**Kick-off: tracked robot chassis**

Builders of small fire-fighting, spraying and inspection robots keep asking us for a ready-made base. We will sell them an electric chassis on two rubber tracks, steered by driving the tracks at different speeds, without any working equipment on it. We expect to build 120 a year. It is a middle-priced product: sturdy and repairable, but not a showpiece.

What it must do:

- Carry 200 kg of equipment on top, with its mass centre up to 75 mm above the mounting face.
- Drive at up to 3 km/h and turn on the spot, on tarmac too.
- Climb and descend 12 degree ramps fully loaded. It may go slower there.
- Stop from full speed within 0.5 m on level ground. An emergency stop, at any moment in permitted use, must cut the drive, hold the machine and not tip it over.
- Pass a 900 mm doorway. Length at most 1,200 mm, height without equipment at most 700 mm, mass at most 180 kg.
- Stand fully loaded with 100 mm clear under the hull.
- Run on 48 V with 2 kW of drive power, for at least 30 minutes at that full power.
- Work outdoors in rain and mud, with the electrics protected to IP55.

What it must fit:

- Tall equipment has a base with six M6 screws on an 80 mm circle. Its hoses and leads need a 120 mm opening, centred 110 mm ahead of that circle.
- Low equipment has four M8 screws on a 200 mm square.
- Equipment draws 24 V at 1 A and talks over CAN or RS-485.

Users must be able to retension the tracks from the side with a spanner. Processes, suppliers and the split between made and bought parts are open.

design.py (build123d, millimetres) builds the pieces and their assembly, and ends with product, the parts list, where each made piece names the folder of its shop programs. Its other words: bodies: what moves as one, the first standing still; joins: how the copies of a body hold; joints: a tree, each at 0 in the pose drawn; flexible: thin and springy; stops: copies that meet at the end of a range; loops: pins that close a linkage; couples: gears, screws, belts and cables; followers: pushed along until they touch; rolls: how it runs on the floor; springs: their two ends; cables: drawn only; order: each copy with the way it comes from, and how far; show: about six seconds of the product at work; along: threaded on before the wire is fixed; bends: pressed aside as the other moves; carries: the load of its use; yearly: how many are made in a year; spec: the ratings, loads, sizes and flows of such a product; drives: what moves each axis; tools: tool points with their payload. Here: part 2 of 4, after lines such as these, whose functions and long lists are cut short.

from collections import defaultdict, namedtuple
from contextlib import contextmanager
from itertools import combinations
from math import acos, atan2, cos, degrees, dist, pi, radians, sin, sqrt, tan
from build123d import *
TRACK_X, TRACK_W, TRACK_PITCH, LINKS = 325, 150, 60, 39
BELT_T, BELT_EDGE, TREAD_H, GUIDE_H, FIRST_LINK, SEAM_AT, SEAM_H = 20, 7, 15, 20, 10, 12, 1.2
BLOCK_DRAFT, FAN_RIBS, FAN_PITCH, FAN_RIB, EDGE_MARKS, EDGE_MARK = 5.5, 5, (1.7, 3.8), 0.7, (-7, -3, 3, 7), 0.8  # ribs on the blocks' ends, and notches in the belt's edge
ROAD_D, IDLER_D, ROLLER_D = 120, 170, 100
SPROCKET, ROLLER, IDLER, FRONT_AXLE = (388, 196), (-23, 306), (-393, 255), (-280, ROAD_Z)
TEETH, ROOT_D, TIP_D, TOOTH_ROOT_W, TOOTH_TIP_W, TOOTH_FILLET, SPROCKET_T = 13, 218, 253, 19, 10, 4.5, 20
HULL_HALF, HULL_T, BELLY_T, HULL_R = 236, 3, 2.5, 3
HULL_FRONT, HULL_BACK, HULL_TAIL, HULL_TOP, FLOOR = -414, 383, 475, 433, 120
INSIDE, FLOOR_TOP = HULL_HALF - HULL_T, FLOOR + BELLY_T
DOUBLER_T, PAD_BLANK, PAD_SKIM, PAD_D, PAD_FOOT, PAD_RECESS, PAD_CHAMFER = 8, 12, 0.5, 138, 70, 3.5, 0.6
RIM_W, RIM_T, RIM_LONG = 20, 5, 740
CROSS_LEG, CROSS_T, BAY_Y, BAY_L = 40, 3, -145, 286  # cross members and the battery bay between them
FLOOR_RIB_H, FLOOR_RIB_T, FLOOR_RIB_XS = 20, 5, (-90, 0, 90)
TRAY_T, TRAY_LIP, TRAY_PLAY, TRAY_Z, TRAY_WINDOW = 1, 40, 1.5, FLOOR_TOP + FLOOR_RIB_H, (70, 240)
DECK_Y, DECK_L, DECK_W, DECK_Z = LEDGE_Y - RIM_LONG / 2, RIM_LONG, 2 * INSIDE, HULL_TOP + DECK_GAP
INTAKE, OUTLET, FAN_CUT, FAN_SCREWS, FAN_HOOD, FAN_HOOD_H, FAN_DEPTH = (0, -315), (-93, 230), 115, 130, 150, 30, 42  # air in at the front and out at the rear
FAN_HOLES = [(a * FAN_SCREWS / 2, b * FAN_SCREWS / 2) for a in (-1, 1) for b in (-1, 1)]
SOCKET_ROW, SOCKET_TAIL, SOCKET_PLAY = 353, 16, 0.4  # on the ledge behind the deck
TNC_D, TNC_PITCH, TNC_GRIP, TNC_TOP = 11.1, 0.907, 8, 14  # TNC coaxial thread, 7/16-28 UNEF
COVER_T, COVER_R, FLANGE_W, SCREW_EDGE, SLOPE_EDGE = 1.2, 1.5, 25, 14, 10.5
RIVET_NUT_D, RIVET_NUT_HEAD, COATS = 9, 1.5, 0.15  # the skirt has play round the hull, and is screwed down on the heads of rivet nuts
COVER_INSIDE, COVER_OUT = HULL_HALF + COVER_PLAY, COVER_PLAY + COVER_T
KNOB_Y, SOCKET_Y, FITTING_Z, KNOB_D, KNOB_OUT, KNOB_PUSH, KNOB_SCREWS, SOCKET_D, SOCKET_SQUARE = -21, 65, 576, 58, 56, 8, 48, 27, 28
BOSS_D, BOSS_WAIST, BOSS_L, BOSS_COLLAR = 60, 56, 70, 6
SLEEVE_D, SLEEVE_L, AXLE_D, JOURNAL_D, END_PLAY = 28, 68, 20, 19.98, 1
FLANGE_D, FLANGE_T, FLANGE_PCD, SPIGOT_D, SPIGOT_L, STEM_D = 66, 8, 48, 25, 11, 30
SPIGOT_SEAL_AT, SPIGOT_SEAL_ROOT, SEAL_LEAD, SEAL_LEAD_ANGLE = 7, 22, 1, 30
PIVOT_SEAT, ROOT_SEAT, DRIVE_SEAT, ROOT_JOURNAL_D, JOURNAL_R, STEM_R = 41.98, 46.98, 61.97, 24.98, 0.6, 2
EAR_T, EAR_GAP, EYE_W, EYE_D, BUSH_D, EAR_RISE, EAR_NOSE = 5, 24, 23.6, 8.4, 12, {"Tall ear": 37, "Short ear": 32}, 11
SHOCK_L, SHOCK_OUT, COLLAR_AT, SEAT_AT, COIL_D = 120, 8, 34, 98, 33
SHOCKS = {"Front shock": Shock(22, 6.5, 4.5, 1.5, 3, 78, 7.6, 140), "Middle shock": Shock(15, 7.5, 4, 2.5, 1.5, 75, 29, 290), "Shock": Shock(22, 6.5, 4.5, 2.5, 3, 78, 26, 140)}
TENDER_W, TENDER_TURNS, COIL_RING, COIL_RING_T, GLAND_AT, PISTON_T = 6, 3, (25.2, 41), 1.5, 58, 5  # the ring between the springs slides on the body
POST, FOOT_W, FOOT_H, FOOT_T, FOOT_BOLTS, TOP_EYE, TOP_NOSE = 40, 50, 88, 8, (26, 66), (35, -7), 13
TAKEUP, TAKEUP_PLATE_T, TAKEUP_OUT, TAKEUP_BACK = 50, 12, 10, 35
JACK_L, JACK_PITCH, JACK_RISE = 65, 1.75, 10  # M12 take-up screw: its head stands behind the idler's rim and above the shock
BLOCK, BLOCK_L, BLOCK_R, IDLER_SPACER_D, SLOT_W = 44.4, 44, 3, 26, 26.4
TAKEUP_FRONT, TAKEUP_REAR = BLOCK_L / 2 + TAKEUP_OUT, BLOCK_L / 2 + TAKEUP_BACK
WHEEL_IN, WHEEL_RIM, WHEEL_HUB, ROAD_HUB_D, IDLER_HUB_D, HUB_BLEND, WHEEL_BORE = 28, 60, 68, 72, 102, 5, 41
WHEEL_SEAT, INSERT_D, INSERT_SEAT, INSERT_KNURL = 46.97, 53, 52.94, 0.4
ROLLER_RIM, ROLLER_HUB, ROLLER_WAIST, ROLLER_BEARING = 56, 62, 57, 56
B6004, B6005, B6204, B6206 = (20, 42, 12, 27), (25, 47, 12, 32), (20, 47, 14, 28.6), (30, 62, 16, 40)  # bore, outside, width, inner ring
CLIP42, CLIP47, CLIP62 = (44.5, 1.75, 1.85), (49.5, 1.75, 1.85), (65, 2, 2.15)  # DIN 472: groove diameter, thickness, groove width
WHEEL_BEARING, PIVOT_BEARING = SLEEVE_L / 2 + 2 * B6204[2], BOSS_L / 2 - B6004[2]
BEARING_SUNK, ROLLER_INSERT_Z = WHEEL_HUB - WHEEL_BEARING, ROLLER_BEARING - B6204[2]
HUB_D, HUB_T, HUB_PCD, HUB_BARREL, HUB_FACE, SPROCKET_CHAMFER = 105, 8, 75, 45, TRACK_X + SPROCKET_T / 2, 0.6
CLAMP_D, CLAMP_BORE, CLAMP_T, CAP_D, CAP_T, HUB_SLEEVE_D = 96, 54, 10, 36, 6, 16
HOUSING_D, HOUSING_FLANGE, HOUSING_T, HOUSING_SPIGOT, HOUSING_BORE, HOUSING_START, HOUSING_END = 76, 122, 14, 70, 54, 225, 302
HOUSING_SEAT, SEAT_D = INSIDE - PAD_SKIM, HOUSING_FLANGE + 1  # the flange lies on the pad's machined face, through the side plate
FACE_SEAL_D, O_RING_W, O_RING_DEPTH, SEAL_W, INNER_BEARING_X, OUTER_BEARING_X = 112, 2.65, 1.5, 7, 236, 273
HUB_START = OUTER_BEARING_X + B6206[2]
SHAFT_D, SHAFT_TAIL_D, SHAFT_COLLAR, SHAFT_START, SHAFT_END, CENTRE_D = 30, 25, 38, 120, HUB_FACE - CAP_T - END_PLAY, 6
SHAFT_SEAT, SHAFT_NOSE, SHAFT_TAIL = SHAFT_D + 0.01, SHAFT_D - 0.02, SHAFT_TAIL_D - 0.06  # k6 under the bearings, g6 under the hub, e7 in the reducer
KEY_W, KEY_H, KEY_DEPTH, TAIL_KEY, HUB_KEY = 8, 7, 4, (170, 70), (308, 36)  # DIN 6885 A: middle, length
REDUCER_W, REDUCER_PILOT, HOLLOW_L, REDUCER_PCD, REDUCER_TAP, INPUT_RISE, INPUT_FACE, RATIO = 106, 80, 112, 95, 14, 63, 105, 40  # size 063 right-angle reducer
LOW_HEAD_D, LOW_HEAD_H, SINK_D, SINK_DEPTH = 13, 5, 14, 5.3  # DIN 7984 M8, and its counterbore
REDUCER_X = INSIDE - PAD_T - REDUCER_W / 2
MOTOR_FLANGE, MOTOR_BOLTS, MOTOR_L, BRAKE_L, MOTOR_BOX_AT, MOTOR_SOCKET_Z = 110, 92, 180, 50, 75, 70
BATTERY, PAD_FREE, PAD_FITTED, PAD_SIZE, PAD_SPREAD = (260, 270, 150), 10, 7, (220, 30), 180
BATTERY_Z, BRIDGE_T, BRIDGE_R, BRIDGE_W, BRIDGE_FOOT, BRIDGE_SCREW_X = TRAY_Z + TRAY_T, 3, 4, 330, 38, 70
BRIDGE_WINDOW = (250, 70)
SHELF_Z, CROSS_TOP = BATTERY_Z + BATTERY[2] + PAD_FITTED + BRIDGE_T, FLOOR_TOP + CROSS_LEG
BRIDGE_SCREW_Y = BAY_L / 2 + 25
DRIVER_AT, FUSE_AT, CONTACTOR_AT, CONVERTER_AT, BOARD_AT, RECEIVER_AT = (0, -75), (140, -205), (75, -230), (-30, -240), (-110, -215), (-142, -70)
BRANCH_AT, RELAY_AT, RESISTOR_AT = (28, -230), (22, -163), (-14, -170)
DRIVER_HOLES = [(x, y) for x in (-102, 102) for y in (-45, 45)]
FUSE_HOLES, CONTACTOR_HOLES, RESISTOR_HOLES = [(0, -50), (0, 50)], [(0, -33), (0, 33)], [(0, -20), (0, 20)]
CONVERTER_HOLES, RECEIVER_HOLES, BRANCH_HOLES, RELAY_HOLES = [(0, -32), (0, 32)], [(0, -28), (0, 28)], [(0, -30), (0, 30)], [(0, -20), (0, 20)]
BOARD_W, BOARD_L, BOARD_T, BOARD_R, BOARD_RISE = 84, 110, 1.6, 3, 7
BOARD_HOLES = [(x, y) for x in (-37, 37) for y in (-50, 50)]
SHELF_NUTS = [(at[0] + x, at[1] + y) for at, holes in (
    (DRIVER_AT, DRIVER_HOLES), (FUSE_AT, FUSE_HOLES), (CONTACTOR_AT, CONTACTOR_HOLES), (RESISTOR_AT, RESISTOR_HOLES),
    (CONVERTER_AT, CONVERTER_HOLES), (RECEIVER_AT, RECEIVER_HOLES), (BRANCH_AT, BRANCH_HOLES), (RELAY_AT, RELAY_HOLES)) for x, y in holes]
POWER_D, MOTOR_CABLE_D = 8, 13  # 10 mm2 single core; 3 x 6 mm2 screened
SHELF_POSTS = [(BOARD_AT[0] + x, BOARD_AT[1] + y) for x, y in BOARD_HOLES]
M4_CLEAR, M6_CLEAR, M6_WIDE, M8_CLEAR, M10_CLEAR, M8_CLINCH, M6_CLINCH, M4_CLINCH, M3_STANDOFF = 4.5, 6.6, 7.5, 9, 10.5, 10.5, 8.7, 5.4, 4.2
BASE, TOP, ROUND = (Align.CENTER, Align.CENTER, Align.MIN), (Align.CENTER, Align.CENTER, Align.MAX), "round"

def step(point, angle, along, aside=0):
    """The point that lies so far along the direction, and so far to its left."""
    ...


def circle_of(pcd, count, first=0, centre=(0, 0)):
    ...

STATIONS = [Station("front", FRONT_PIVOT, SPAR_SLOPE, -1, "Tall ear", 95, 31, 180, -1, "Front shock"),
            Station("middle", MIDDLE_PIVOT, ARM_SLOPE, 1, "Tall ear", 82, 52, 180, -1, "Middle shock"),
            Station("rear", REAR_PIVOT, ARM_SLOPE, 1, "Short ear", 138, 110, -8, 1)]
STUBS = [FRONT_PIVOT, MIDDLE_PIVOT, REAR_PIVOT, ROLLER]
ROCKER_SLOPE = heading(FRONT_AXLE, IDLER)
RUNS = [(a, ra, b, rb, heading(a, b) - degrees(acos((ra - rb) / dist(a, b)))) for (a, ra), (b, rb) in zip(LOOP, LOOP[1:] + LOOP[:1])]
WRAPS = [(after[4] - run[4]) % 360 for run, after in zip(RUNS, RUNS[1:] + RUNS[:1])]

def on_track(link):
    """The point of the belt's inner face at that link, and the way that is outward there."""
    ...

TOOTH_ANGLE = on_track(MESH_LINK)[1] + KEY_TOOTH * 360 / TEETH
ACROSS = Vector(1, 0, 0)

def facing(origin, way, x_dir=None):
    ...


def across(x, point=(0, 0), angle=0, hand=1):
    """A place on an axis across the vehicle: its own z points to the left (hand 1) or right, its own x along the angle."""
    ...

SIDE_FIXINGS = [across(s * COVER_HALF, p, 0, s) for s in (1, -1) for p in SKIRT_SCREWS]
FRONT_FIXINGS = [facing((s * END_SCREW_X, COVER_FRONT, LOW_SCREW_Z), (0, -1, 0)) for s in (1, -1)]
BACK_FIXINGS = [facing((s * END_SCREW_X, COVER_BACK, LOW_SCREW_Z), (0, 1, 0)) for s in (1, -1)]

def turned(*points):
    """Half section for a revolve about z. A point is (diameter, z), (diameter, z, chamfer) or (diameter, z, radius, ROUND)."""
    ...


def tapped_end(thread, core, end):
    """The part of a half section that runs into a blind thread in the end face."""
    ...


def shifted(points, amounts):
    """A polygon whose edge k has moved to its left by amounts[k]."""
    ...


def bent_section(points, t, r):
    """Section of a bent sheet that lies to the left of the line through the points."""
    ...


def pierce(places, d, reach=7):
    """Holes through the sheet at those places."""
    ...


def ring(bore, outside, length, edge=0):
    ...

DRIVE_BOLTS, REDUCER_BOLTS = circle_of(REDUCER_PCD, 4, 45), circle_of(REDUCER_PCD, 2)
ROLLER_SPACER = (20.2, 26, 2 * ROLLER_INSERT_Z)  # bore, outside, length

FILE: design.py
# ---------------------------------------------------------------- Wheels; z = 0 is the middle of the track
def hub_face(d, hub_d, rim, hub, floor):
    """From the rim over the raised hub to the floor of the insert's seat."""
    return [(d, rim, 1.5), (hub_d, rim), (hub_d, hub, HUB_BLEND, ROUND), (INSERT_SEAT, hub, 0.5), (INSERT_SEAT, floor)]


def wheel(d, hub_d):
    with BuildPart() as part:
        revolve(turned((WHEEL_BORE, WHEEL_IN, 0.5), (d, WHEEL_IN, 1.5), *hub_face(d, hub_d, WHEEL_RIM, WHEEL_HUB, SLEEVE_L / 2), (WHEEL_BORE, SLEEVE_L / 2)), Axis.Z)
    return part.part


def bearing_insert(bearings):
    """Seat for so many 6204 and their circlip; z = 0 is the hub's face. Its knurl is drawn plain"""
    (groove_d, _, groove_w), end = CLIP47, -BEARING_SUNK - bearings * B6204[2]
    with BuildPart() as part:
        revolve(turned((WHEEL_SEAT, end, 0.3), (INSERT_D, end, 1), (INSERT_D, 0, 0.3), (WHEEL_SEAT, 0, 0.8), (WHEEL_SEAT, groove_w - BEARING_SUNK),
                       (groove_d, groove_w - BEARING_SUNK), (groove_d, -BEARING_SUNK), (WHEEL_SEAT, -BEARING_SUNK)), Axis.Z)
    return part.part


def make_wheel_insert():
    return bearing_insert(2)


def make_roller_insert():
    return bearing_insert(1)


def make_road_wheel():
    return wheel(ROAD_D, ROAD_HUB_D)


def make_idler():
    return wheel(IDLER_D, IDLER_HUB_D)


def make_top_roller():
    half = [(ROLLER_WAIST, WHEEL_IN), (ROLLER_D, WHEEL_IN), *hub_face(ROLLER_D, ROAD_HUB_D, ROLLER_RIM, ROLLER_HUB, ROLLER_INSERT_Z), (B6204[1], ROLLER_INSERT_Z)]
    with BuildPart() as part:
        revolve(turned(*half, *[(d, -z, *cut) for d, z, *cut in half[::-1]]), Axis.Z)
    return part.part


# ---------------------------------------------------------------- Drive; z = 0 is the middle of the hull for shaft, hub and housing
HUB_BOLTS = circle_of(HUB_PCD, 6)


def make_sprocket():
    root = sqrt((ROOT_D / 2) ** 2 - (TOOTH_ROOT_W / 2) ** 2)
    with BuildPart() as part:
        with BuildSketch() as outline:
            Circle(ROOT_D / 2)
            with PolarLocations(0, TEETH):
                Polygon((root, -TOOTH_ROOT_W / 2), (TIP_D / 2, -TOOTH_TIP_W / 2), (TIP_D / 2, TOOTH_TIP_W / 2), (root, TOOTH_ROOT_W / 2), align=None)
            fillet([v for v in outline.vertices() if dist((v.X, v.Y), (0, 0)) < ROOT_D / 2 + 1], TOOTH_FILLET)
            fillet([v for v in outline.vertices() if dist((v.X, v.Y), (0, 0)) > TIP_D / 2 - 1], 2)
        extrude(amount=-SPROCKET_T)
        CounterBoreHole(HUB_BARREL / 2 + 0.1, HUB_D / 2 + 0.5, HUB_T)
        chamfer(part.edges().filter_by(GeomType.CIRCLE).filter_by(lambda e: abs(e.radius - HUB_BARREL / 2) < 1).sort_by(Axis.Z)[-1], SPROCKET_CHAMFER)
        with Locations(*HUB_BOLTS):  # steel sleeves take the bolts' preload off the nylon, and pass the torque into it
            Hole(HUB_SLEEVE_D / 2)
    return part.part


def make_sprocket_hub():
    with BuildPart() as part:
        revolve(turned((SHAFT_D, HUB_START, 0.5), (HUB_BARREL, HUB_START, 1), (HUB_BARREL, HUB_FACE - HUB_T), (HUB_D, HUB_FACE - HUB_T, 0.5), (HUB_D, HUB_FACE, 1),
                       (CAP_D + 0.4, HUB_FACE, 0.4), (CAP_D + 0.4, HUB_FACE - CAP_T), (SHAFT_D, HUB_FACE - CAP_T)), Axis.Z)
        with BuildSketch(Plane.XY.offset(HUB_START)):
            Rectangle(SHAFT_D / 2 + KEY_H - KEY_DEPTH + 0.3, KEY_W, align=(Align.MIN, Align.CENTER))
        extrude(amount=HUB_FACE - HUB_START, mode=Mode.SUBTRACT)
        with Locations(*[(*p, HUB_FACE) for p in HUB_BOLTS]):
            Hole(M10_CLEAR / 2, HUB_T)
    return part.part


def make_clamp_ring():
    with BuildPart() as part:
        with BuildSketch():
            Circle(CLAMP_D / 2)
            Circle(CLAMP_BORE / 2, mode=Mode.SUBTRACT)
        extrude(amount=CLAMP_T)
        with Locations(*HUB_BOLTS):
            Hole(5)
    return part.part


def make_end_cap():
    with BuildPart() as part:
        revolve(turned((M8_CLEAR, -CAP_T), (CAP_D, -CAP_T, 0.4), (CAP_D, 0, 0.4), (18, 0), (M8_CLEAR, -4.5)), Axis.Z)
    return part.part


def make_drive_shaft():
    with BuildPart() as part:
        revolve(turned((0, SHAFT_START + CENTRE_D / 2), (CENTRE_D, SHAFT_START), (SHAFT_TAIL, SHAFT_START, 1), (SHAFT_TAIL, HOUSING_START), (SHAFT_COLLAR, HOUSING_START, 1),
                       (SHAFT_COLLAR, INNER_BEARING_X, 0.5), (SHAFT_SEAT, INNER_BEARING_X), (SHAFT_SEAT, HUB_START - 0.5), (SHAFT_NOSE, HUB_START - 0.5),
                       (SHAFT_NOSE, SHAFT_END, 1), *tapped_end(8, 6.8, SHAFT_END)), Axis.Z)
        for d, (middle, length) in ((SHAFT_TAIL_D, TAIL_KEY), (SHAFT_D, HUB_KEY)):
            with BuildSketch(Plane((d / 2 - KEY_DEPTH, 0, middle), x_dir=(0, 0, 1), z_dir=(1, 0, 0))):
                SlotOverall(length, KEY_W)
            extrude(amount=KEY_H, mode=Mode.SUBTRACT)
    return part.part


def make_bearing_housing(grooved=True):
    spigot, seat, (groove_d, _, groove_w) = HOUSING_SPIGOT - 0.03, DRIVE_SEAT, CLIP62
    with BuildPart() as part:
        revolve(turned((HOUSING_BORE, HOUSING_START, 0.5), (spigot, HOUSING_START, 1), (spigot, HOUSING_SEAT), (HOUSING_FLANGE, HOUSING_SEAT, 0.5),
                       (HOUSING_FLANGE, HOUSING_SEAT + HOUSING_T, 1), (HOUSING_D, HOUSING_SEAT + HOUSING_T, 1), (HOUSING_D, HOUSING_END, 1), (seat, HOUSING_END, 1),
                       (seat, HUB_START + groove_w), (groove_d, HUB_START + groove_w), (groove_d, HUB_START), (seat, HUB_START),
                       (seat, INNER_BEARING_X), (HOUSING_BORE, INNER_BEARING_X)), Axis.Z)
        if grooved:  # the O-ring lies outside the screws
            with BuildSketch(Plane.XY.offset(HOUSING_SEAT)):
                Circle(FACE_SEAL_D / 2 + O_RING_W)
                Circle(FACE_SEAL_D / 2, mode=Mode.SUBTRACT)
            extrude(amount=O_RING_DEPTH, mode=Mode.SUBTRACT)
        with Locations(*[(*p, HOUSING_SEAT + HOUSING_T) for p in DRIVE_BOLTS]):
            Hole(M8_CLEAR / 2, HOUSING_T)
    return part.part


# ---------------------------------------------------------------- Electrics that are made here
def make_equipment_bridge():  # clamps the battery; the fan's air passes through its windows
    leg, foot = BAY_L / 2, BAY_L / 2 + BRIDGE_FOOT
    under = SHELF_Z - BRIDGE_T
    line = [(BAY_Y + y, z) for y, z in ((-foot, CROSS_TOP), (-leg, CROSS_TOP), (-leg, under), (leg, under), (leg, CROSS_TOP), (foot, CROSS_TOP))]
    with BuildPart() as part:
        extrude(Plane.YZ * bent_section(line, BRIDGE_T, BRIDGE_R), BRIDGE_W / 2, both=True)
        with BuildSketch(Plane.XZ.offset(-BAY_Y)):
            with Locations((0, (CROSS_TOP + SHELF_Z) / 2)):
                RectangleRounded(*BRIDGE_WINDOW, 15)
        extrude(amount=foot, both=True, mode=Mode.SUBTRACT)
        pierce([Pos(a * BRIDGE_SCREW_X, BAY_Y + b * BRIDGE_SCREW_Y, CROSS_TOP) for a in (1, -1) for b in (1, -1)], M6_CLEAR)
        pierce([Pos(*p, SHELF_Z) for p in SHELF_NUTS], M4_CLINCH)
        pierce([Pos(*p, SHELF_Z) for p in SHELF_POSTS], M3_STANDOFF)
    return part.part


def make_battery_pad():
    with BuildPart() as part:
        with BuildSketch():
            RectangleRounded(*PAD_SIZE, 5)
        extrude(amount=PAD_FREE)
    return part.part


def make_controller_board():
    with BuildPart() as part:
        with BuildSketch():
            RectangleRounded(BOARD_W, BOARD_L, BOARD_R)
            with Locations(*BOARD_HOLES):
                Circle(1.6, mode=Mode.SUBTRACT)
        extrude(amount=BOARD_T)
    return part.part


# ---------------------------------------------------------------- Bought units
def belt_section(centre, r, way):
    """Section of the belt where it leaves a wheel; its edges thin out beyond the wheels' rims, and the mould's seam runs round its tread."""
    half = [(0, WHEEL_RIM + 1), (BELT_EDGE, TRACK_W / 2), (BELT_T, TRACK_W / 2)]
    seam = [(BELT_T, SEAM_AT + SEAM_H), (BELT_T + SEAM_H, SEAM_AT), (BELT_T, SEAM_AT - SEAM_H)]
    return Face(Wire.make_polygon([(*step(centre, way, r + out), z) for out, z in half + seam + [(out, -z) for out, z in half[::-1]]]))


def block(low, z0, high, z1):
    """A drafted block between two outlines whose edges are parallel."""
    a, b = ([(*p, z) for p in points] for points, z in ((low, z0), (high, z1)))
    flanks = [(a[k - 1], a[k], b[k], b[k - 1]) for k in range(len(a))]
    return Solid(Shell([Face(Wire.make_polygon(corners)) for corners in (a, b, *flanks)]))


def oblong(length, y0, y1):
    return [(-length / 2, y0), (length / 2, y0), (length / 2, y1), (-length / 2, y1)]


def make_track():
    crown = [(8, 19), (11, 27), (4, 35), (4, 48), (10, 57), (10, 69), (1, 69), (-2, 62), (-12, 60), (-13, 55), (-6, 47), (-6, 36), (-12, 27), (-9, 19)]
    tread = block(shifted(crown, [-BLOCK_DRAFT] * len(crown)), BELT_T - 3, crown, BELT_T + TREAD_H)
    middle, end = (crown[5][0] + crown[6][0]) / 2, crown[5][1]
    rib = lambda x, y: [(x - FAN_RIB, y - 0.3), (x + FAN_RIB, y - 0.3), (x, y + 0.4)]
    tread = tread.fuse(*[block(rib(middle + k * FAN_PITCH[1], end + BLOCK_DRAFT), BELT_T - 3, rib(middle + k * FAN_PITCH[0], end), BELT_T + TREAD_H)
                         for k in range(-(FAN_RIBS // 2), FAN_RIBS // 2 + 1)])
    vee = lambda x: [(x, TRACK_W / 2 - EDGE_MARK), (x + 2 * EDGE_MARK, TRACK_W / 2 + EDGE_MARK), (x - 2 * EDGE_MARK, TRACK_W / 2 + EDGE_MARK)]
    marks = [Rot(0, 0, turn) * block(vee(middle + x), 0, vee(middle + x), BELT_T - 4) for turn in (0, 180) for x in EDGE_MARKS]
    tread = tread.fuse(Rot(0, 0, 180) * tread, block(oblong(20, -22, 22), BELT_T - 2, oblong(6, -22, 22), BELT_T + 5))
    guides = [Rot(0, 0, turn) * block(oblong(30, 13, 26), 2, oblong(14, 16, 24), -GUIDE_H) for turn in (0, 180)]
    pocket = block(oblong(29, -11.5, 11.5), -2, oblong(15, -11.5, 11.5), BELT_T - 1.5)
    star = [step((0, 0), 45 * k, 3.5 if k % 2 == 0 else 10) for k in range(8)]
    slit = block(star, BELT_T - 4, star, BELT_T + 1)
    places = lambda shift: [facing((*p, 0), step((0, 0), out, 1), step((0, 0), out, 0, 1)) for p, out in (on_track(k + shift) for k in range(LINKS))]
    with BuildPart() as part:
        for (a, ra, b, rb, way), wrap in zip(RUNS, WRAPS):
            extrude(belt_section(a, ra, way), dist(step(a, way, ra), step(b, way, rb)), step((0, 0), way, 0, 1))
            revolve(belt_section(b, rb, way), Axis((*b, 0), (0, 0, 1)), wrap)
        add([at * lug for at in places(0) for lug in (tread, *guides)])
        add([at * pocket.fuse(slit) for at in places(0.5)] + [at * mark for at in places(0) for mark in marks], mode=Mode.SUBTRACT)
        split(bisect_by=Plane.XZ, keep=Keep.BOTTOM)
    return part.part


def shock_eye(z):
    with Locations(facing((0, 0, z), ACROSS)):
        Cylinder(10.5, 13)
        Cylinder(7.5, EYE_W)
        Hole(BUSH_D / 2 + 0.03)


def make_shock_body():
    with BuildPart() as part:
        revolve(turned((0, -8), (12, -8), (12, -15), (25, -19), (25, -61, 1), (10.1, -61), (10.1, -GLAND_AT), (18, -GLAND_AT), (18, -20), (0, -20)), Axis.Z)
        with BuildSketch(Plane.XY.offset(-COLLAR_AT)):
            Circle(23)
            with PolarLocations(24, 8, 22.5):
                Circle(4.5, mode=Mode.SUBTRACT)
            Circle(10, mode=Mode.SUBTRACT)
        extrude(amount=8)
        shock_eye(0)
    return part.part


def make_shock_rod(kind="Shock"):
    piston, buffer = SHOCK_OUT - GLAND_AT, -61 - SHOCKS[kind].stroke
    with BuildPart() as part:
        revolve(turned((0, piston + PISTON_T), (17.9, piston + PISTON_T), (17.9, piston), (10, piston), (10, buffer), (20, buffer, 2), (24, -SEAT_AT), (40, -SEAT_AT),
                       (40, -SEAT_AT - 3, 1), (20, -SEAT_AT - 4), (12, -SEAT_AT - 10), (12, 8 - SHOCK_L), (0, 8 - SHOCK_L)), Axis.Z)
        shock_eye(-SHOCK_L)
    return part.part


def coil(wire, turns, length):
    """A spring with ground ends; wire is its section about the origin of the XZ plane."""
    with BuildPart() as part:
        sweep(Pos(COIL_D / 2, 0) * wire, Edge.make_helix(length / turns, length, COIL_D / 2), is_frenet=True)
        Box(2 * COIL_D, 2 * COIL_D, length, align=BASE, mode=Mode.INTERSECT)
    return part.part


def make_shock_spring(kind="Shock"):  # tender spring, the ring between the two, and main coil are drawn as one
    shock = SHOCKS[kind]
    tender = TENDER_TURNS * shock.tender_t + shock.tender_gap
    flat, round_wire = Face.make_rect(TENDER_W, shock.tender_t, Plane.XZ), Face(Wire.make_circle(shock.wire / 2, Plane.XZ))
    with BuildPart() as part:
        add(coil(flat, TENDER_TURNS, tender))
        with Locations((0, 0, tender)):
            add(ring(*COIL_RING, COIL_RING_T))
        with Locations((0, 0, tender + COIL_RING_T)):
            add(coil(round_wire, shock.turns, SEAT_AT - COLLAR_AT - tender - COIL_RING_T))
    return part.part


def make_reducer_case():
    half, input_face = REDUCER_W / 2, Plane((-INPUT_FACE, INPUT_RISE, 0), z_dir=(1, 0, 0), x_dir=(0, 1, 0))
    with BuildPart() as part:
        with BuildSketch():
            with Locations((0, 15)):
                RectangleRounded(144, 174, 14)
        extrude(amount=half - 8, both=True)
        with Locations((0, 80, half - 8), (0, 80, 8 - half)):
            Box(110, 22, 16, mode=Mode.SUBTRACT)
        Cylinder(58, REDUCER_W)
        Cylinder(REDUCER_PILOT / 2 - 0.02, HOLLOW_L)
        with BuildSketch(input_face):
            RectangleRounded(MOTOR_FLANGE, MOTOR_FLANGE, 8)
        extrude(amount=12)
        with Locations(input_face.location):
            Cylinder(36, 36, align=BASE)
            Cylinder(47.55, 4, align=BASE, mode=Mode.SUBTRACT)
            with Locations((0, 0, 12)):
                Cylinder(16.05, 38, align=BASE, mode=Mode.SUBTRACT)
            Cylinder(13.05, INPUT_FACE + 62, align=BASE, mode=Mode.SUBTRACT)
            with GridLocations(MOTOR_BOLTS, MOTOR_BOLTS, 2, 2):
                Cylinder(4, 12, align=BASE, mode=Mode.SUBTRACT)
        Cylinder(52, 32, mode=Mode.SUBTRACT)
        Hole(20.05)
        with Locations(*[(*p, s * half) for p in DRIVE_BOLTS + REDUCER_BOLTS for s in (1, -1)]):
            Cylinder(4, 2 * (REDUCER_TAP + 2), mode=Mode.SUBTRACT)
    return part.part

def make_output_gear():  # with the hollow shaft, whose chamfer leads the drive shaft and its key in
    with BuildPart() as part:
        half = [(2 * INPUT_RISE - 27, 15.9), (40, 15.9), (40, HOLLOW_L / 2), (SHAFT_TAIL_D, HOLLOW_L / 2, 1.5)]
        revolve(turned(*half, *[(d, -z, *cut) for d, z, *cut in half[::-1]]), Axis.Z)
        Box(SHAFT_TAIL_D / 2 + KEY_H - KEY_DEPTH + 0.3, KEY_W + 0.04, HOLLOW_L, align=(Align.MIN, Align.CENTER, Align.CENTER), mode=Mode.SUBTRACT)
    return part.part


def make_input_pinion():
    with BuildPart() as part:
        revolve(turned((19, 5), (26, 5), (26, 12.1), (32, 12.1), (32, 49.9), (26, 49.9), (26, INPUT_FACE + 61.9), (0, INPUT_FACE + 61.9), (0, 42), (19, 42)), Axis.Z)
        Box(12.3, 6, 42, align=(Align.MIN, Align.CENTER, Align.MIN), mode=Mode.SUBTRACT)
    return part.part


MOTOR_SOCKETS = [(0, 23), (-28, 12), (28, 12)]  # power, Hall sensors, brake: place across, thread
MOTOR_BOX_END = MOTOR_BOX_AT + 25


def make_motor_stator():  # with its brake and terminal box
    with BuildPart() as part:
        with BuildSketch():
            RectangleRounded(MOTOR_FLANGE, MOTOR_FLANGE, 8)
            with GridLocations(MOTOR_BOLTS, MOTOR_BOLTS, 2, 2):
                Circle(M8_CLEAR / 2, mode=Mode.SUBTRACT)
        extrude(amount=-10)
        Cylinder(47.5, 3, align=BASE)
        with BuildSketch(Plane.XY.offset(-10)):
            Rectangle(106, 106)
            with GridLocations(MOTOR_BOLTS + 6, MOTOR_BOLTS + 6, 2, 2):
                Circle(16, mode=Mode.SUBTRACT)
            with PolarLocations(53, 4):
                with GridLocations(1, 12, 1, 5):
                    Rectangle(8, 5, mode=Mode.SUBTRACT)
        extrude(amount=10 - MOTOR_L)
        with Locations((0, 0, -MOTOR_L)):
            Cylinder(48, BRAKE_L, align=TOP)
        with Locations((0, 66, -MOTOR_BOX_AT)):
            Box(76, 38, 50)
        for x, thread in MOTOR_SOCKETS:
            with Locations((x, MOTOR_SOCKET_Z, -MOTOR_BOX_END)):
                Cylinder(thread / 2, 12, align=TOP)
        revolve(turned((0, 3), (20.1, 3), (20.1, -24.9), (56, -24.9), (56, -160.1), (20.1, -160.1), (20.1, -194), (72, -194), (72, -204), (0, -204)), Axis.Z, mode=Mode.SUBTRACT)
    return part.part


def make_motor_rotor():
    with BuildPart() as part:
        revolve(turned((0, 40), (18.98, 40, 1), (18.98, 3), (20, 3), (20, -25), (55, -25), (55, -160), (20, -160), (20, -195), (70, -195), (70, -203), (0, -203)), Axis.Z)
        with BuildSketch(Plane((6, 0, 22), x_dir=(0, 0, 1), z_dir=(1, 0, 0))):
            SlotOverall(28, 6)
        extrude(amount=6)
    return part.part


PLUGS = {30: (36, 55), 23: (28, 50), 12: (16, 40)}  # thread: outside, length


def cable_plug(thread):
    outside, length = PLUGS[thread]
    with BuildPart() as part:
        revolve(turned((thread, 0), (outside, 0, 1), (outside, 16, 1), (outside - 4, 16), (outside - 4, length - 8), (outside - 8, length), (0, length), (0, 12), (thread, 12)), Axis.Z)
    return part.part


def panel_socket(thread, top, height):  # z = 0 is the panel's top face; the seal under its hexagon is drawn as part of it
    with BuildPart() as part:
        with BuildSketch():
            RegularPolygon(thread / 2 + 3, 6, major_radius=False)
        extrude(amount=4)
        Cylinder(top / 2, height, align=BASE)
        Cylinder(thread / 2, SOCKET_TAIL, align=TOP)
    return part.part


def make_antenna_cap():  # keeps the deck's antenna socket clean until the lead is screwed on; z = 0 is its rim
    return revolved((TNC_D, 0), (15, 0, 0.5), (15, TNC_GRIP + 3, 1), (0, TNC_GRIP + 3), (0, TNC_GRIP), (TNC_D, TNC_GRIP))


def make_battery():
    with BuildPart() as part:
        Box(*BATTERY, align=BASE)
        fillet(part.edges().filter_by(Axis.Z), 8)
        with Locations((BATTERY[0] / 2, 0, 100)):
            Box(40, 50, 26)
            with Locations((20, 0, 0)):
                Box(24, 40, 16, mode=Mode.SUBTRACT)
            with Locations((0, 70, 0)):
                Cylinder(9, 24, rotation=(0, 90, 0))
        with Locations((0, 0, BATTERY[2])):  # sunk handle
            Box(120, 80, 35, align=TOP, mode=Mode.SUBTRACT)
            Box(120, 20, 8, align=TOP)
    return part.part


def make_battery_plug():
    with BuildPart() as part:
        Box(40.04, 16.04, 34, align=BASE)
        fillet(part.edges().filter_by(Axis.Z), 1)
    return part.part


def footed(foot, body, holes):
    """A case on a foot 4 thick, with holes for M4."""
    Box(*foot, 4, align=BASE)
    Box(*body, align=BASE)
    with Locations(*holes):
        Hole(M4_CLEAR / 2)


def studs(places, z):
    with Locations(*[(*p, z) for p in places]):
        Cylinder(3, 12, align=BASE)
        Cylinder(6, 6, align=BASE)


DRIVER_H, DRIVER_STUDS, DRIVER_PORTS = 50, [(65, -42), (35, -42)], [(66, 1, 23), (36, 1, 12), (-66, 1, 23), (-36, 1, 12), (-50, -1, 12)]  # port: x, face, thread
FUSE_H, FUSE_STUDS, CONTACTOR_H, CONTACTOR_STUDS = 20, [(0, 30), (0, -30)], 52, [(0, -13), (0, 13)]


def driver_port(x, face):
    return facing((x, face * 58, 30), (0, face, 0))


def make_motor_driver():
    with BuildPart() as part:
        footed((220, 116), (186, 116, DRIVER_H), DRIVER_HOLES)
        with Locations((0, 14, DRIVER_H)):
            with GridLocations(12, 1, 15, 1):
                Box(3, 84, 12, align=BASE)
        studs(DRIVER_STUDS, DRIVER_H)
        for x, face, thread in DRIVER_PORTS:
            with Locations(driver_port(x, face)):
                Cylinder(thread / 2, 12, align=BASE)
    return part.part


def make_fuse_holder():
    with BuildPart() as part:
        footed((30, 114), (30, 84, FUSE_H), FUSE_HOLES)
        studs(FUSE_STUDS, FUSE_H)
        with Locations((0, 0, FUSE_H)):
            Box(22, 32, 9, align=BASE)
    return part.part


def make_contactor():
    with BuildPart() as part:
        footed((30, 80), (26, 26, CONTACTOR_H), CONTACTOR_HOLES)
        Cylinder(23, CONTACTOR_H, align=BASE)
        studs(CONTACTOR_STUDS, CONTACTOR_H)
    return part.part


def make_branch_fuses():
    with BuildPart() as part:
        footed((24, 72), (24, 46, CONTACTOR_H), BRANCH_HOLES)
        studs(CONTACTOR_STUDS, CONTACTOR_H)
    return part.part


def air_hood(depth):
    """Filter under a rain hood, which seals on the deck; z = 0 is the deck's top. Its mat and its seal are not drawn"""
    with BuildPart() as part:
        Box(FAN_HOOD, FAN_HOOD, FAN_HOOD_H, align=BASE)
        Box(FAN_CUT - 1, FAN_CUT - 1, depth, align=TOP)
        fillet(part.edges().filter_by(Axis.Z), 6)
        with Locations((0, 0, FAN_HOOD_H - 3)):
            Cylinder(FAN_CUT / 2 - 4, FAN_HOOD_H + depth, align=TOP, mode=Mode.SUBTRACT)
            Box(FAN_HOOD, FAN_CUT - 10, FAN_HOOD_H / 2, align=TOP, mode=Mode.SUBTRACT)
            Box(FAN_CUT - 10, FAN_HOOD, FAN_HOOD_H / 2, align=TOP, mode=Mode.SUBTRACT)
        with Locations(*FAN_HOLES):
            Cylinder(2, 10, align=BASE, mode=Mode.SUBTRACT)
    return part.part


def make_filter_fan():  # its blades are not drawn
    with BuildPart() as part:
        add(air_hood(FAN_DEPTH))
        with Locations((0, 0, -FAN_DEPTH)):
            Cylinder(22, FAN_DEPTH - 10, align=BASE)
            Box(FAN_CUT - 4, 8, 4, align=BASE)
    return part.part


def boxed_unit(foot, body, holes):
    with BuildPart() as part:
        footed(foot, body, holes)
    return part.part


def cable_clip(width, rise):
    with BuildPart() as part:
        Box(width + 5, 20, 1.2, align=BASE)
        with BuildSketch(Plane.XZ):
            with Locations((0, rise)):
                Rectangle(width + 3, 2 * rise)
                Rectangle(width, 2 * rise - 2.6, mode=Mode.SUBTRACT)
        extrude(amount=4, both=True)
    return part.part


DISCONNECT_DEPTH, DISCONNECT_STUDS, LUG = 62, (-18, 18), 10  # LUG: from the foot of a stud to the middle of its cable lug
TERMINAL_SCREWS, TERMINAL_TAP, SWITCH_BACK = [(0, -14), (0, 14)], 10, -COVER_T - DISCONNECT_DEPTH


def make_disconnect_body():  # its panel gasket and the seal round its plunger are drawn as part of it
    with BuildPart() as part:
        with Locations((0, 0, -COVER_T)):
            Box(66, 48, DISCONNECT_DEPTH, align=TOP)
            fillet(part.edges().filter_by(Axis.Z), 6)
            Cylinder(9.5, 15 + COVER_T, align=BASE)
            with GridLocations(KNOB_SCREWS, 1, 2, 1):
                Cylinder(2.5, 12, align=TOP, mode=Mode.SUBTRACT)
        with Locations(*[(x, 0, SWITCH_BACK) for x in DISCONNECT_STUDS]):
            Cylinder(4, 14, align=TOP)
        with Locations(*[(*p, SWITCH_BACK) for p in TERMINAL_SCREWS]):
            Cylinder(2, TERMINAL_TAP, align=BASE, mode=Mode.SUBTRACT)
        revolve(turned((0, 15), (10.1, 15), (10.1, -10), (16, -10), (16, -14 - KNOB_PUSH), (0, -14 - KNOB_PUSH)), Axis.Z, mode=Mode.SUBTRACT)
    return part.part


def make_terminal_cover():  # seals each stud in a room of its own, with a gland for its cable; z = 0 lies on the switch's back
    with BuildPart() as part:
        with BuildSketch():
            RectangleRounded(66, 48, 6)
        extrude(amount=-22)
        with BuildSketch():
            with Locations(*[(x, 0) for x in DISCONNECT_STUDS]):
                RectangleRounded(24, 43, 3.5)
        extrude(amount=-19.5, mode=Mode.SUBTRACT)
        with Locations(*[facing((*p, -22), (0, 0, -1)) for p in TERMINAL_SCREWS]):
            CounterBoreHole(M4_CLEAR / 2, 4, 18)
        with Locations(*[facing((x, -24, -LUG), (0, -1, 0)) for x in DISCONNECT_STUDS]):
            Cylinder(7.5, 8, align=BASE)
            Cylinder(POWER_D / 2 + 0.2, 18, mode=Mode.SUBTRACT)
    return part.part


def make_stop_knob():
    with BuildPart() as part:
        revolve(turned((0, -14), (15.9, -14), (15.9, -10), (10, -10), (10, 15), (18, 15), (22, 15), (22, 33), (30, 38), (KNOB_D, 39), (KNOB_D, KNOB_OUT), (0, KNOB_OUT)), Axis.Z)
        fillet(part.edges().filter_by(GeomType.CIRCLE).sort_by(Axis.Z)[-1], 4)
        revolve(turned((10, 15), (19.2, 15), (19.2, 15 + KNOB_PUSH), (10, 15 + KNOB_PUSH)), Axis.Z, mode=Mode.SUBTRACT)
    return part.part


# ---------------------------------------------------------------- Standard parts
def socket_screw(d, length, washer=0):  # a captive or sealing washer is drawn as part of the head
    head, key = {3: (5.5, 2.5), 4: (7, 3), 5: (8.5, 4), 6: (10, 5), 8: (13, 6)}[d]
    with BuildPart() as part:
        collar = [(2 * d, 0), (2 * d, washer), (head, washer)] if washer else [(head, 0)]
        revolve(turned((0, washer - length), (d, washer - length, 0.5), (d, 0), *collar, (head, d + washer, d / 12), (0, d + washer)), Axis.Z)
        with BuildSketch(Plane.XY.offset(d + washer)):
            RegularPolygon(key / 2, 6, major_radius=False)
        extrude(amount=-0.55 * d, mode=Mode.SUBTRACT)
    return part.part


def hex_bolt(d, length, washer=0):  # captive washers are drawn as part of the head
    flats, height = {6: (10, 4), 8: (13, 5.3), 10: (16, 6.4), 12: (18, 7.5)}[d]
    top = height + washer
    with BuildPart() as part:
        with BuildSketch():
            RegularPolygon(flats / 2, 6, major_radius=False)
        extrude(amount=top)
        revolve(turned((0, 0), (2 * flats, 0), (2 * flats, top - flats / 3.5), (flats - 0.2, top), (0, top)), Axis.Z, mode=Mode.INTERSECT)
        revolve(turned((0, washer - length), (d, washer - length, 0.6), (d, 0), (0, 0)), Axis.Z)
        if washer:
            Cylinder(d, washer, align=BASE)
    return part.part


def hex_nut(d, flats, height, collar=0):
    with BuildPart() as part:
        with BuildSketch():
            RegularPolygon(flats / 2, 6, major_radius=False)
        extrude(amount=height)
        Cylinder(flats / 2 - 0.5, height + collar, align=BASE)
        Hole(d / 2)
    return part.part


def make_cap_screw():
    with BuildPart() as part:
        revolve(turned((0, -25), (8, -25, 0.8), (8, -4.96), (17.9, 0), (0, 0)), Axis.Z)
        with BuildSketch():
            RegularPolygon(2.5, 6, major_radius=False)
        extrude(amount=-3.5, mode=Mode.SUBTRACT)
    return part.part


def make_reducer_screw():
    with BuildPart() as part:
        revolve(turned((0, -16), (8, -16, 0.5), (8, 0), (LOW_HEAD_D, 0), (LOW_HEAD_D, LOW_HEAD_H, 0.6), (0, LOW_HEAD_H)), Axis.Z)
        with BuildSketch(Plane.XY.offset(LOW_HEAD_H)):
            RegularPolygon(2.5, 6, major_radius=False)
        extrude(amount=-3.8, mode=Mode.SUBTRACT)
    return part.part


def revolved(*points):
    with BuildPart() as part:
        revolve(turned(*points), Axis.Z)
    return part.part


def clinch_nut(d, shank, body, height):
    return revolved((d, -0.9), (shank, -0.9), (shank, 0), (body, 0), (body, height), (d, height))


def make_hull_nut():  # the rim of its head leads the skirt on; the bulge that it gets behind the sheet is not drawn
    return revolved((0, -16), (RIVET_NUT_D, -16, 1), (RIVET_NUT_D, 0), (13, 0), (13, RIVET_NUT_HEAD, 1), (6, RIVET_NUT_HEAD), (6, -14), (0, -14))


def make_payload_nut():
    return revolved((8, -2.3), (M8_CLINCH, -2.3), (M8_CLINCH, 0), (14, 0), (14, 6), (11, 6), (11, 15), (0, 15), (0, 13), (8, 13))


def make_duct_nut():
    return revolved((4, -1.4), (M4_CLINCH, -1.4), (M4_CLINCH, 0), (8.5, 0), (8.5, 3), (6.5, 3), (6.5, 9.5), (0, 9.5), (0, 8), (4, 8))


def inner_ring(bore, outside, width, middle):
    return revolved((bore, 0, 0.6), (middle, 0), (middle, width), (bore, width, 0.6))


def outer_ring(bore, outside, width, middle):
    race = outside + bore - middle
    return revolved((middle + 0.1, 0.3), (race, 0.3), (race, 0), (outside, 0, 0.6), (outside, width, 0.6), (race, width), (race, width - 0.3), (middle + 0.1, width - 0.3))


def circlip(groove_d, thickness, _):
    with BuildPart() as part:
        with BuildSketch():
            Circle(groove_d / 2)
            Circle(groove_d / 2 - 4, mode=Mode.SUBTRACT)
            Rectangle(groove_d, 8, align=(Align.MIN, Align.CENTER), mode=Mode.SUBTRACT)
        extrude(amount=thickness)
    return part.part


def parallel_key(length):
    with BuildPart() as part:
        with BuildSketch():
            SlotOverall(length, KEY_W)
        extrude(amount=KEY_H)
    return part.part


def o_ring(bore):
    with BuildPart() as part:
        Torus(bore / 2 + 1, 1)
    return part.part


# ---------------------------------------------------------------- Places, bodies and the order of assembly
AT, BODIES, JOINS, JOINTS, STOPS, LOOPS, COUPLES, FOLLOWERS, SPRINGS, DRIVES, BENDS = defaultdict(list), defaultdict(list, hull=[]), [], [], [], [], [], [], [], [], []
STEPS = [[]]
UP, DOWN, FORWARD, REARWARD, FLIP = (0, 0, 1), (0, 0, -1), (0, -1, 0), (0, 1, 0), Rot(180, 0, 0)


def copy(piece, place, body="hull"):
    AT[piece].append(place)
    BODIES[body].append(f"{piece}-{len(AT[piece])}")
    return BODIES[body][-1]


def fit(copies, way=UP, travel=60, **more):
    STEPS[-1].append({"put": list(copies), **(more if "path" in more or "in_place" in more else {"from": list(way), "travel": travel, **more})})


def put(piece, place, body="hull", way=None, travel=60, on=(), how="weld", **more):
    """One copy, which comes down its own z unless a way is given, and is joined to the copies in on."""
    name = copy(piece, place, body)
    fit([name], way or Plane(place).z_dir, travel, **more)
    JOINS.extend([name, other, how] for other in on)
    return name


@contextmanager
def aside(name, way=UP, travel=60, **more):
    """What is put in within this block is built aside, and then fitted as one."""
    STEPS.append([])
    yield
    steps = STEPS.pop()
    STEPS[-1].append({"group": name, "steps": steps})
    fit([f"@{name}"], way, travel, **more)


def joint(name, kind, on, at, axis=ACROSS, **more):
    JOINTS.append({"name": name, "type": kind, "on": on, "moves": name, "at": list(at), "axis": list(axis), **more})


def bearing(kind, place, turning, standing, seat, way=None, travel=60):
    """A ball bearing that is pressed into its seat: the outer ring goes with the seat's body."""
    rings = [copy(f"{kind} bearing outer ring", place, turning), copy(f"{kind} bearing inner ring", place, standing)]
    fit(rings, way or Plane(place).z_dir, travel)
    JOINS.append([rings[0], seat, "press"])
    return rings[1]


def end_bolt(washer, thickness, place, body):
    put(washer, place, body)
    put("End bolt", place * Pos(0, 0, thickness), body)


def clinched(piece, places, depth, sheet):  # the sheet flows into the nut's undercut; shank and hole are drawn plain and of one size
    return [put(piece, at * Pos(0, 0, -depth) * FLIP, travel=8, on=[sheet], how="press") for at in places]


def end_stops(name, ends, between):
    STOPS.extend({"joint": name, "at": end, "between": between} for end in ends)


def eye_bolt(side, eye, body):
    # The ears are welded on a block 0.2 wider than the shock's bush, and the bolt draws them onto it; they are drawn as clamped
    grip = EAR_GAP / 2 + EAR_T
    put("Eye bolt", across(side * (TRACK_X + grip), eye, 0, side), body)
    put("Eye nut", across(side * (TRACK_X - grip), eye, 0, -side), body, travel=14)


def hang_wheel(piece, side, hand, name, centre, carrier, track, sprocket):
    """One wheel with its two bearings, on the end of its axle."""
    place, body = across(side * TRACK_X, centre, 0, hand), f"{name} {'outer' if hand == side else 'inner'}"
    with aside(body, (hand, 0, 0), 36):
        disc = put(piece, place, body)
        insert = put("Wheel insert", place * Pos(0, 0, WHEEL_HUB), body, on=[disc], how="press")
        for k in (0, 1):
            bearing("Wheel", place * Pos(0, 0, SLEEVE_L / 2 + k * B6204[2]), body, carrier, insert)
        put("Wheel circlip", place * Pos(0, 0, WHEEL_BEARING), body, on=[insert], how="snap")
    end_bolt("Wheel washer", 3, place * Pos(0, 0, WHEEL_BEARING), carrier)
    joint(body, "hinge", carrier, (side * TRACK_X, *centre))
    COUPLES.append({"follows": body, "drive": f"{SIDES[side]} sprocket", "between": [disc, sprocket], "belt": track})
    if piece == "Idler":  # it rises with its rocker, and lifts the track's top run
        BENDS.append([track, disc])


def inner_wheel(piece, side, name, centre, carrier, track, sprocket):
    """The axle and its inner wheel. The outer one waits until the track is on."""
    put("Wheel axle", across(side * TRACK_X, centre, 0, side), carrier, travel=130)
    hang_wheel(piece, side, -side, name, centre, carrier, track, sprocket)
    return piece, side, side, name, centre, carrier, track, sprocket


SIDES = {1: "left", -1: "right"}

# Each side is welded flat and machined; then the hull is MIG welded in a jig, tight all round, coated, and given its rivet nuts.
belly = put("Belly", Pos())
rear_housing = put("Rear housing", Pos(), way=REARWARD, travel=120, on=[belly])
cross_members, side_rims, side_plates = [], [], {}
bridge_fixings = lambda end: [Pos(s * BRIDGE_SCREW_X, BAY_Y + end * BRIDGE_SCREW_Y, CROSS_TOP + BRIDGE_T) for s in (1, -1)]
for end, word in ((1, "rear"), (-1, "front")):
    with aside(f"{word} cross member", UP, 330):
        cross_members.append(put("Cross member", facing((0, BAY_Y + end * BAY_L / 2, CROSS_TOP), DOWN, (-end, 0, 0))))
        clinched("Cover nut", bridge_fixings(end), BRIDGE_T + CROSS_T, cross_members[-1])
    JOINS.append([cross_members[-1], belly, "weld"])
for x in FLOOR_RIB_XS:
    put("Floor rib", facing((x, BAY_Y, FLOOR_TOP + FLOOR_RIB_H / 2), UP, REARWARD), travel=330, on=[belly, *cross_members])
tray = put("Battery tray", Pos(0, BAY_Y, TRAY_Z), travel=330, on=cross_members)
for side, word in SIDES.items():
    with aside(f"{word} side", (side, 0, 0)):
        plate = side_plates[side] = put("Side plate", across(side * (HULL_HALF - HULL_T / 2)))
        doubler = put("Side doubler", across(side * (INSIDE - DOUBLER_T / 2)), way=(-side, 0, 0), on=[plate])
        pad = put("Drive pad", facing((side * INSIDE, *SPROCKET), (-side, 0, 0), (0, -side, 0)), on=[plate])
    JOINS += [[plate, other, "weld"] for other in (belly, rear_housing, *cross_members)] + [[doubler, belly, "weld"], [pad, belly, "weld"]]
    side_rims.append(put("Side rim", facing((side * (INSIDE - RIM_W / 2), DECK_Y, HULL_TOP - RIM_T / 2), UP, REARWARD), on=[plate, belly, rear_housing]))
for end, wall in ((-1, belly), (1, rear_housing)):
    put("End rim", Pos(0, DECK_Y + end * (DECK_L - RIM_W) / 2, HULL_TOP - RIM_T / 2), on=[wall, *side_rims])
for wall, places in ((belly, FRONT_FIXINGS), (rear_housing, BACK_FIXINGS), *[(side_plates[s], [at for at in SIDE_FIXINGS if at.position.X * s > 0]) for s in SIDES]):
    for at in places:
        put("Hull nut", at * Pos(0, 0, -COVER_OUT), travel=20, on=[wall], how="crimp")

MOTORS = {}
for side, word in SIDES.items():
    out, drive, rotor_body = (side, 0, 0), f"{word} sprocket", f"{word} rotor"
    track = f"Track-{len(MOTORS) + 1}"
    shaft_axis = across(0, SPROCKET, TOOTH_ANGLE, side)
    on_shaft = lambda x: shaft_axis * Pos(0, 0, x)

    # Geared motor: lowered in, slid back under the rear slope onto its pad, and held there by two screws of its own.
    motor_place = MOTORS[side] = facing((side * REDUCER_X, SPROCKET[0] - INPUT_FACE, SPROCKET[1] + INPUT_RISE), REARWARD, (-1, 0, 0))
    with aside(f"{word} geared motor", path=[[-side * 30, 0, 0], [0, -165, 0], [0, 0, 340]]):
        case, pinion = copy("Reducer case", across(side * REDUCER_X, SPROCKET)), copy("Input pinion", motor_place, rotor_body)
        gear = copy("Output gear", on_shaft(REDUCER_X), drive)
        fit([case, pinion, gear])
        stator, rotor = copy("Motor stator", motor_place), copy("Motor rotor", motor_place, rotor_body)
        fit([stator, rotor], FORWARD)
        for at in GridLocations(MOTOR_BOLTS, MOTOR_BOLTS, 2, 2).local_locations:
            put("Flange screw", motor_place * at * Pos(0, 0, -10) * FLIP, travel=230)
    for y, z in REDUCER_BOLTS:
        put("Reducer screw", across(side * (HOUSING_SEAT - SINK_DEPTH), (SPROCKET[0] + y, SPROCKET[1] + z), 0, side))

    # Shaft cartridge: pushed in from outside, and turned until its key finds the keyway; its four screws pass on into the reducer.
    with aside(f"{word} cartridge", out, 130):
        housing = put("Bearing housing", across(0, SPROCKET, 0, side))
        put("Housing O-ring", on_shaft(HOUSING_SEAT + O_RING_DEPTH - 1), way=(-side, 0, 0), travel=16)
        rings = [bearing("Drive", on_shaft(INNER_BEARING_X), "hull", drive, housing, travel=80)]
        put("Drive spacer", on_shaft(INNER_BEARING_X + B6206[2]), drive)
        rings.append(bearing("Drive", on_shaft(OUTER_BEARING_X), "hull", drive, housing))
        put("Drive circlip", on_shaft(HUB_START), on=[housing], how="snap")
        put("Drive shaft", shaft_axis, drive, way=(-side, 0, 0), travel=120, on=rings, how="press")
        for piece, d, (middle, _) in (("Reducer key", SHAFT_TAIL_D, TAIL_KEY), ("Hub key", SHAFT_D, HUB_KEY)):
            place = on_shaft(middle) * Pos(d / 2 - KEY_DEPTH, 0, 0) * Rot(0, 90, 0)
            put(piece, place, drive, path=[list(Plane(place).z_dir * 6), [side * (60 if d == SHAFT_D else -100), 0, 0]])
        put("Lip seal", on_shaft(HOUSING_END - 1 - SEAL_W), on=[housing], how="press")
    for p in circle_of(REDUCER_PCD, 4, 45, SPROCKET):
        put("Housing screw", across(side * (HOUSING_SEAT + HOUSING_T), p, 0, side), travel=70)
    with aside(drive, out):
        put("Sprocket hub", shaft_axis, drive)
        sprocket = put("Sprocket", on_shaft(HUB_FACE), drive, way=(-side, 0, 0))
        for p in HUB_BOLTS:
            put("Hub sleeve", on_shaft(HUB_FACE - SPROCKET_T) * Pos(*p), drive, way=(-side, 0, 0), travel=16, on=[sprocket], how="press")
        put("Clamp ring", on_shaft(HUB_FACE - SPROCKET_T - CLAMP_T), drive, way=(-side, 0, 0))
        for p in HUB_BOLTS:
            put("Hub bolt", on_shaft(HUB_FACE) * Pos(*p), drive)
    put("End cap", on_shaft(HUB_FACE), drive)
    put("Cap screw", on_shaft(HUB_FACE - 0.05), drive)
    joint(drive, "hinge", "hull", (side * TRACK_X, *SPROCKET))
    joint(rotor_body, "hinge", "hull", motor_place.position, REARWARD)
    COUPLES.append({"follows": rotor_body, "drive": drive, "ratio": RATIO, "between": [pinion, gear], "unit": True})
    DRIVES.append({"joint": drive, "by": [stator, rotor], "rated": 100, "peak": 200, "speed": 385, "brake": True})

    # Pins for the arms and the top roller.
    for piece, stub in zip(("Pivot pin", "Pivot pin", "Pivot pin", "Roller axle"), STUBS):
        with aside(f"{word} pin at {stub[0]}", out, 150):
            put(piece, across(side * HULL_HALF, stub, 0, side))
            put("Pin O-ring", across(side * (HULL_HALF - SPIGOT_SEAL_AT), stub, 0, -side), travel=10)
        for p in circle_of(FLANGE_PCD, 4, 45, stub):
            put("Flange screw", across(side * (HULL_HALF + FLANGE_T), p, 0, side), travel=130)

    # Arms: each is welded, bored and given its bearings, shock and inner wheels on the bench.
    outer_wheels = []
    for st in STATIONS:
        arm, x = f"{word} {st.name} arm", side * TRACK_X
        arm_place = across(x, st.pivot, st.slope, st.hand)
        along_arm = Plane(arm_place).x_dir
        with aside(arm, out, 150):
            boss = put("Pivot boss", across(x, st.pivot, st.slope, side), arm)
            tube = beam = put("Arm tube" if st.hand > 0 else "Rocker spar", arm_place, arm, way=along_arm, on=[boss])
            if st.hand < 0:
                beam = put("Rocker tube", across(x, FRONT_AXLE, ROCKER_SLOPE), arm, way=along_arm, on=[tube])
                with aside(f"{word} take-up housing"):
                    guide = put("Take-up tube", across(x, IDLER), arm)
                    put("Take-up plate", facing((x, IDLER[0] + TAKEUP_REAR, IDLER[1]), REARWARD, ACROSS), arm, on=[guide])
                JOINS.append([guide, beam, "weld"])
            put("Axle sleeve", across(x - SLEEVE_L / 2, st.axle), arm, travel=80, on=[beam])
            for way in (1, -1):
                put(st.ear, across(x + way * (EAR_GAP + EAR_T) / 2, st.low_eye, st.slope, st.hand), arm, way=(way, 0, 0), on=[tube])
            seat = across(x + side * PIVOT_BEARING, st.pivot, 0, side)
            put("Pivot circlip", seat * Pos(0, 0, -CLIP42[1]), arm, on=[boss], how="snap")
            bearing("Pivot", seat, arm, "hull", boss)
            bearing("Root", across(x - side * (BOSS_L / 2 - B6005[2]), st.pivot, 0, -side), arm, "hull", boss)

            # The front arm is a rocker, whose upper end carries the idler in a take-up.
            if st.hand < 0:
                slide, screw = f"{word} take-up", f"{word} take-up screw"
                slider = put("Take-up block", across(x, IDLER), slide, way=FORWARD)
                spacers = [put("Idler spacer", across(x + way * BLOCK / 2, IDLER, 0, way), slide) for way in (1, -1)]
                jack = put("Take-up screw", facing((x, IDLER[0] + BLOCK_L / 2 + JACK_L, IDLER[1] + JACK_RISE), REARWARD, ACROSS), screw)
                joint(screw, "screw", arm, (x, IDLER[0], IDLER[1] + JACK_RISE), FORWARD, pitch=JACK_PITCH, range=[round(360 * mm / JACK_PITCH) for mm in (-TAKEUP_BACK, TAKEUP_OUT)])
                joint(slide, "slide", arm, (x, *IDLER), FORWARD, range=[-TAKEUP_BACK, TAKEUP_OUT])
                end_stops(slide, (-TAKEUP_BACK, TAKEUP_OUT), [spacers[0], guide])
                FOLLOWERS.append({"joint": slide, "between": [slider, jack], "toward": -1})  # the track's pull, not a spring, keeps the block on the screw
                outer_wheels.append(inner_wheel("Idler", side, f"{word} idler", IDLER, slide, track, sprocket))

            # The shock hangs from the bracket; its rod closes the triangle at the arm's ears.
            shock, rod = f"{word} {st.name} shock", f"{word} {st.name} shock rod"
            shock_place = facing((x, *st.top_eye), (0, *step((0, 0), st.shock_slope, 1)), ACROSS)
            shock_axis = Plane(shock_place).z_dir
            parts = [copy(f"{st.shock} body", shock_place, shock), copy(f"{st.shock} rod", shock_place, rod), copy(f"{st.shock} spring", shock_place * Pos(0, 0, -SEAT_AT), rod),
                     copy(f"{st.shock} bush", across(x - EAR_GAP / 2, st.top_eye)), copy(f"{st.shock} bush", across(x - EAR_GAP / 2, st.low_eye), arm)]
            fit(parts, shock_axis, 40)
            eye_bolt(side, st.low_eye, arm)
            joint(arm, "hinge", "hull", (x, *st.pivot), ACROSS * st.hand, range=[st.rise(-SHOCK_OUT), st.rise(st.stroke)],
                  holds_by="load")  # ground and weight move the arm against its shock's spring, and nothing latches it
            end_stops(arm, JOINTS[-1]["range"], parts[:2])
            joint(shock, "hinge", "hull", (x, *st.top_eye))
            joint(rod, "slide", shock, (x, *st.low_eye), shock_axis, range=[-SHOCK_OUT, st.stroke])
            LOOPS.append({"between": [rod, arm], "at": [x, *st.low_eye], "axis": list(ACROSS)})
            SPRINGS.append({"copy": parts[2], "from": [shock, list((shock_place * Pos(0, 0, -COLLAR_AT)).position)], "to": [rod, list((shock_place * Pos(0, 0, -SEAT_AT)).position)]})

            outer_wheels.append(inner_wheel("Road wheel", side, f"{word} {st.name} wheel", st.axle, arm, track, sprocket))
        end_bolt("Pivot washer", 4, across(x + side * BOSS_L / 2, st.pivot, 0, side), "hull")

        # The bracket's ears slide over the shock's top eye.
        ear_place = lambda way: across(side * (TRACK_X + way * (EAR_GAP + EAR_T) / 2), st.post, st.bracket_slope, st.bracket_hand)
        with aside(f"{word} {st.name} bracket", path=[list(shock_axis * 32), [side * 170, 0, 0]]):
            foot = put("Bracket foot", across(side * HULL_HALF, st.post, st.bracket_slope, side))
            post = put("Bracket post", across(side * (HULL_HALF + FOOT_T), st.post, st.bracket_slope, side), on=[foot])
            put("Inner ear", ear_place(-1), way=Plane(ear_place(-1)).x_dir, on=[post])
            put("Outer ear", ear_place(1), way=out, on=[post])
        for p in st.foot_bolts:
            put("Bracket bolt", across(side * (HULL_HALF + FOOT_T), p, 0, side), travel=170)
        eye_bolt(side, st.top_eye, "hull")

    # Top roller and track.
    body = f"{word} top roller"
    place = across(side * TRACK_X, ROLLER, 0, side)
    with aside(body, out, 130):
        roller = put("Top roller", place, body)
        put("Roller spacer", place * Pos(0, 0, -ROLLER_SPACER[2] / 2), travel=120)
        for face in (place * FLIP, place):
            insert = put("Roller insert", face * Pos(0, 0, ROLLER_HUB), body, on=[roller], how="press")
            bearing("Wheel", face * Pos(0, 0, ROLLER_INSERT_Z), body, "hull", insert)
            put("Wheel circlip", face * Pos(0, 0, ROLLER_BEARING), body, on=[insert], how="snap")
    end_bolt("Wheel washer", 3, place * Pos(0, 0, ROLLER_BEARING), "hull")
    joint(body, "hinge", "hull", place.position)
    COUPLES.append({"follows": body, "drive": drive, "between": [roller, sprocket], "belt": track})
    # With the take-up back the endless track has 58 of slack, and its guide lugs cross only sprocket and top roller; then the outer wheels go on beside the lugs.
    put("Track", across(side * TRACK_X), in_place="wound")
    for waiting in outer_wheels:
        hang_wheel(*waiting)

# Battery, between pads at its ends; over it the bridge with all that switches and controls. The battery is plugged in when all is wired.
for end in (1, -1):
    put("Battery pad", facing((0, BAY_Y + end * (BAY_L / 2 - TRAY_T), TRAY_Z + TRAY_LIP - PAD_SIZE[1] / 2), (0, -end, 0), ACROSS), travel=20, on=[tray], how="glue")
battery = put("Battery", Pos(0, BAY_Y, BATTERY_Z), travel=330)
BATTERY_PLUG = facing((BATTERY[0] / 2 + 8, BAY_Y, BATTERY_Z + 100), ACROSS, REARWARD)
on_shelf = lambda at, z=0: Pos(*at, SHELF_Z + z)
with aside("equipment", UP, 300):
    bridge = put("Equipment bridge", Pos())
    clinched("Shelf nut", [on_shelf(p) for p in SHELF_NUTS], BRIDGE_T, bridge)
    for p in SHELF_POSTS:
        put("Board standoff", on_shelf(p, -BRIDGE_T), way=DOWN, travel=14, on=[bridge], how="press")
    for end in (1, -1):
        put("Battery pad", Pos(0, BAY_Y + end * PAD_SPREAD / 2, SHELF_Z - BRIDGE_T - PAD_FREE), way=DOWN, on=[bridge], how="glue")
    for piece, at in (("Motor driver", DRIVER_AT), ("Fuse holder", FUSE_AT), ("Contactor", CONTACTOR_AT), ("Precharge resistor", RESISTOR_AT),
                      ("Precharge relay", RELAY_AT), ("Branch fuses", BRANCH_AT), ("Converter", CONVERTER_AT), ("Receiver", RECEIVER_AT)):
        put(piece, on_shelf(at), travel=80)
    for p in SHELF_NUTS:
        put("Shelf screw", on_shelf(p, 4), travel=80)
    put("Controller board", on_shelf(BOARD_AT, BOARD_RISE), travel=80)
    for p in SHELF_POSTS:
        put("Board screw", on_shelf(p, BOARD_RISE + BOARD_T), travel=80)
for at in bridge_fixings(1) + bridge_fixings(-1):
    put("Deck screw", at, travel=280)
motor_socket = lambda side, x: MOTORS[side] * Pos(x, MOTOR_SOCKET_Z, -MOTOR_BOX_END) * FLIP
for side in SIDES:
    for x, thread in MOTOR_SOCKETS:
        put("Motor plug" if thread > 12 else "Signal plug", motor_socket(side, x), travel=20)
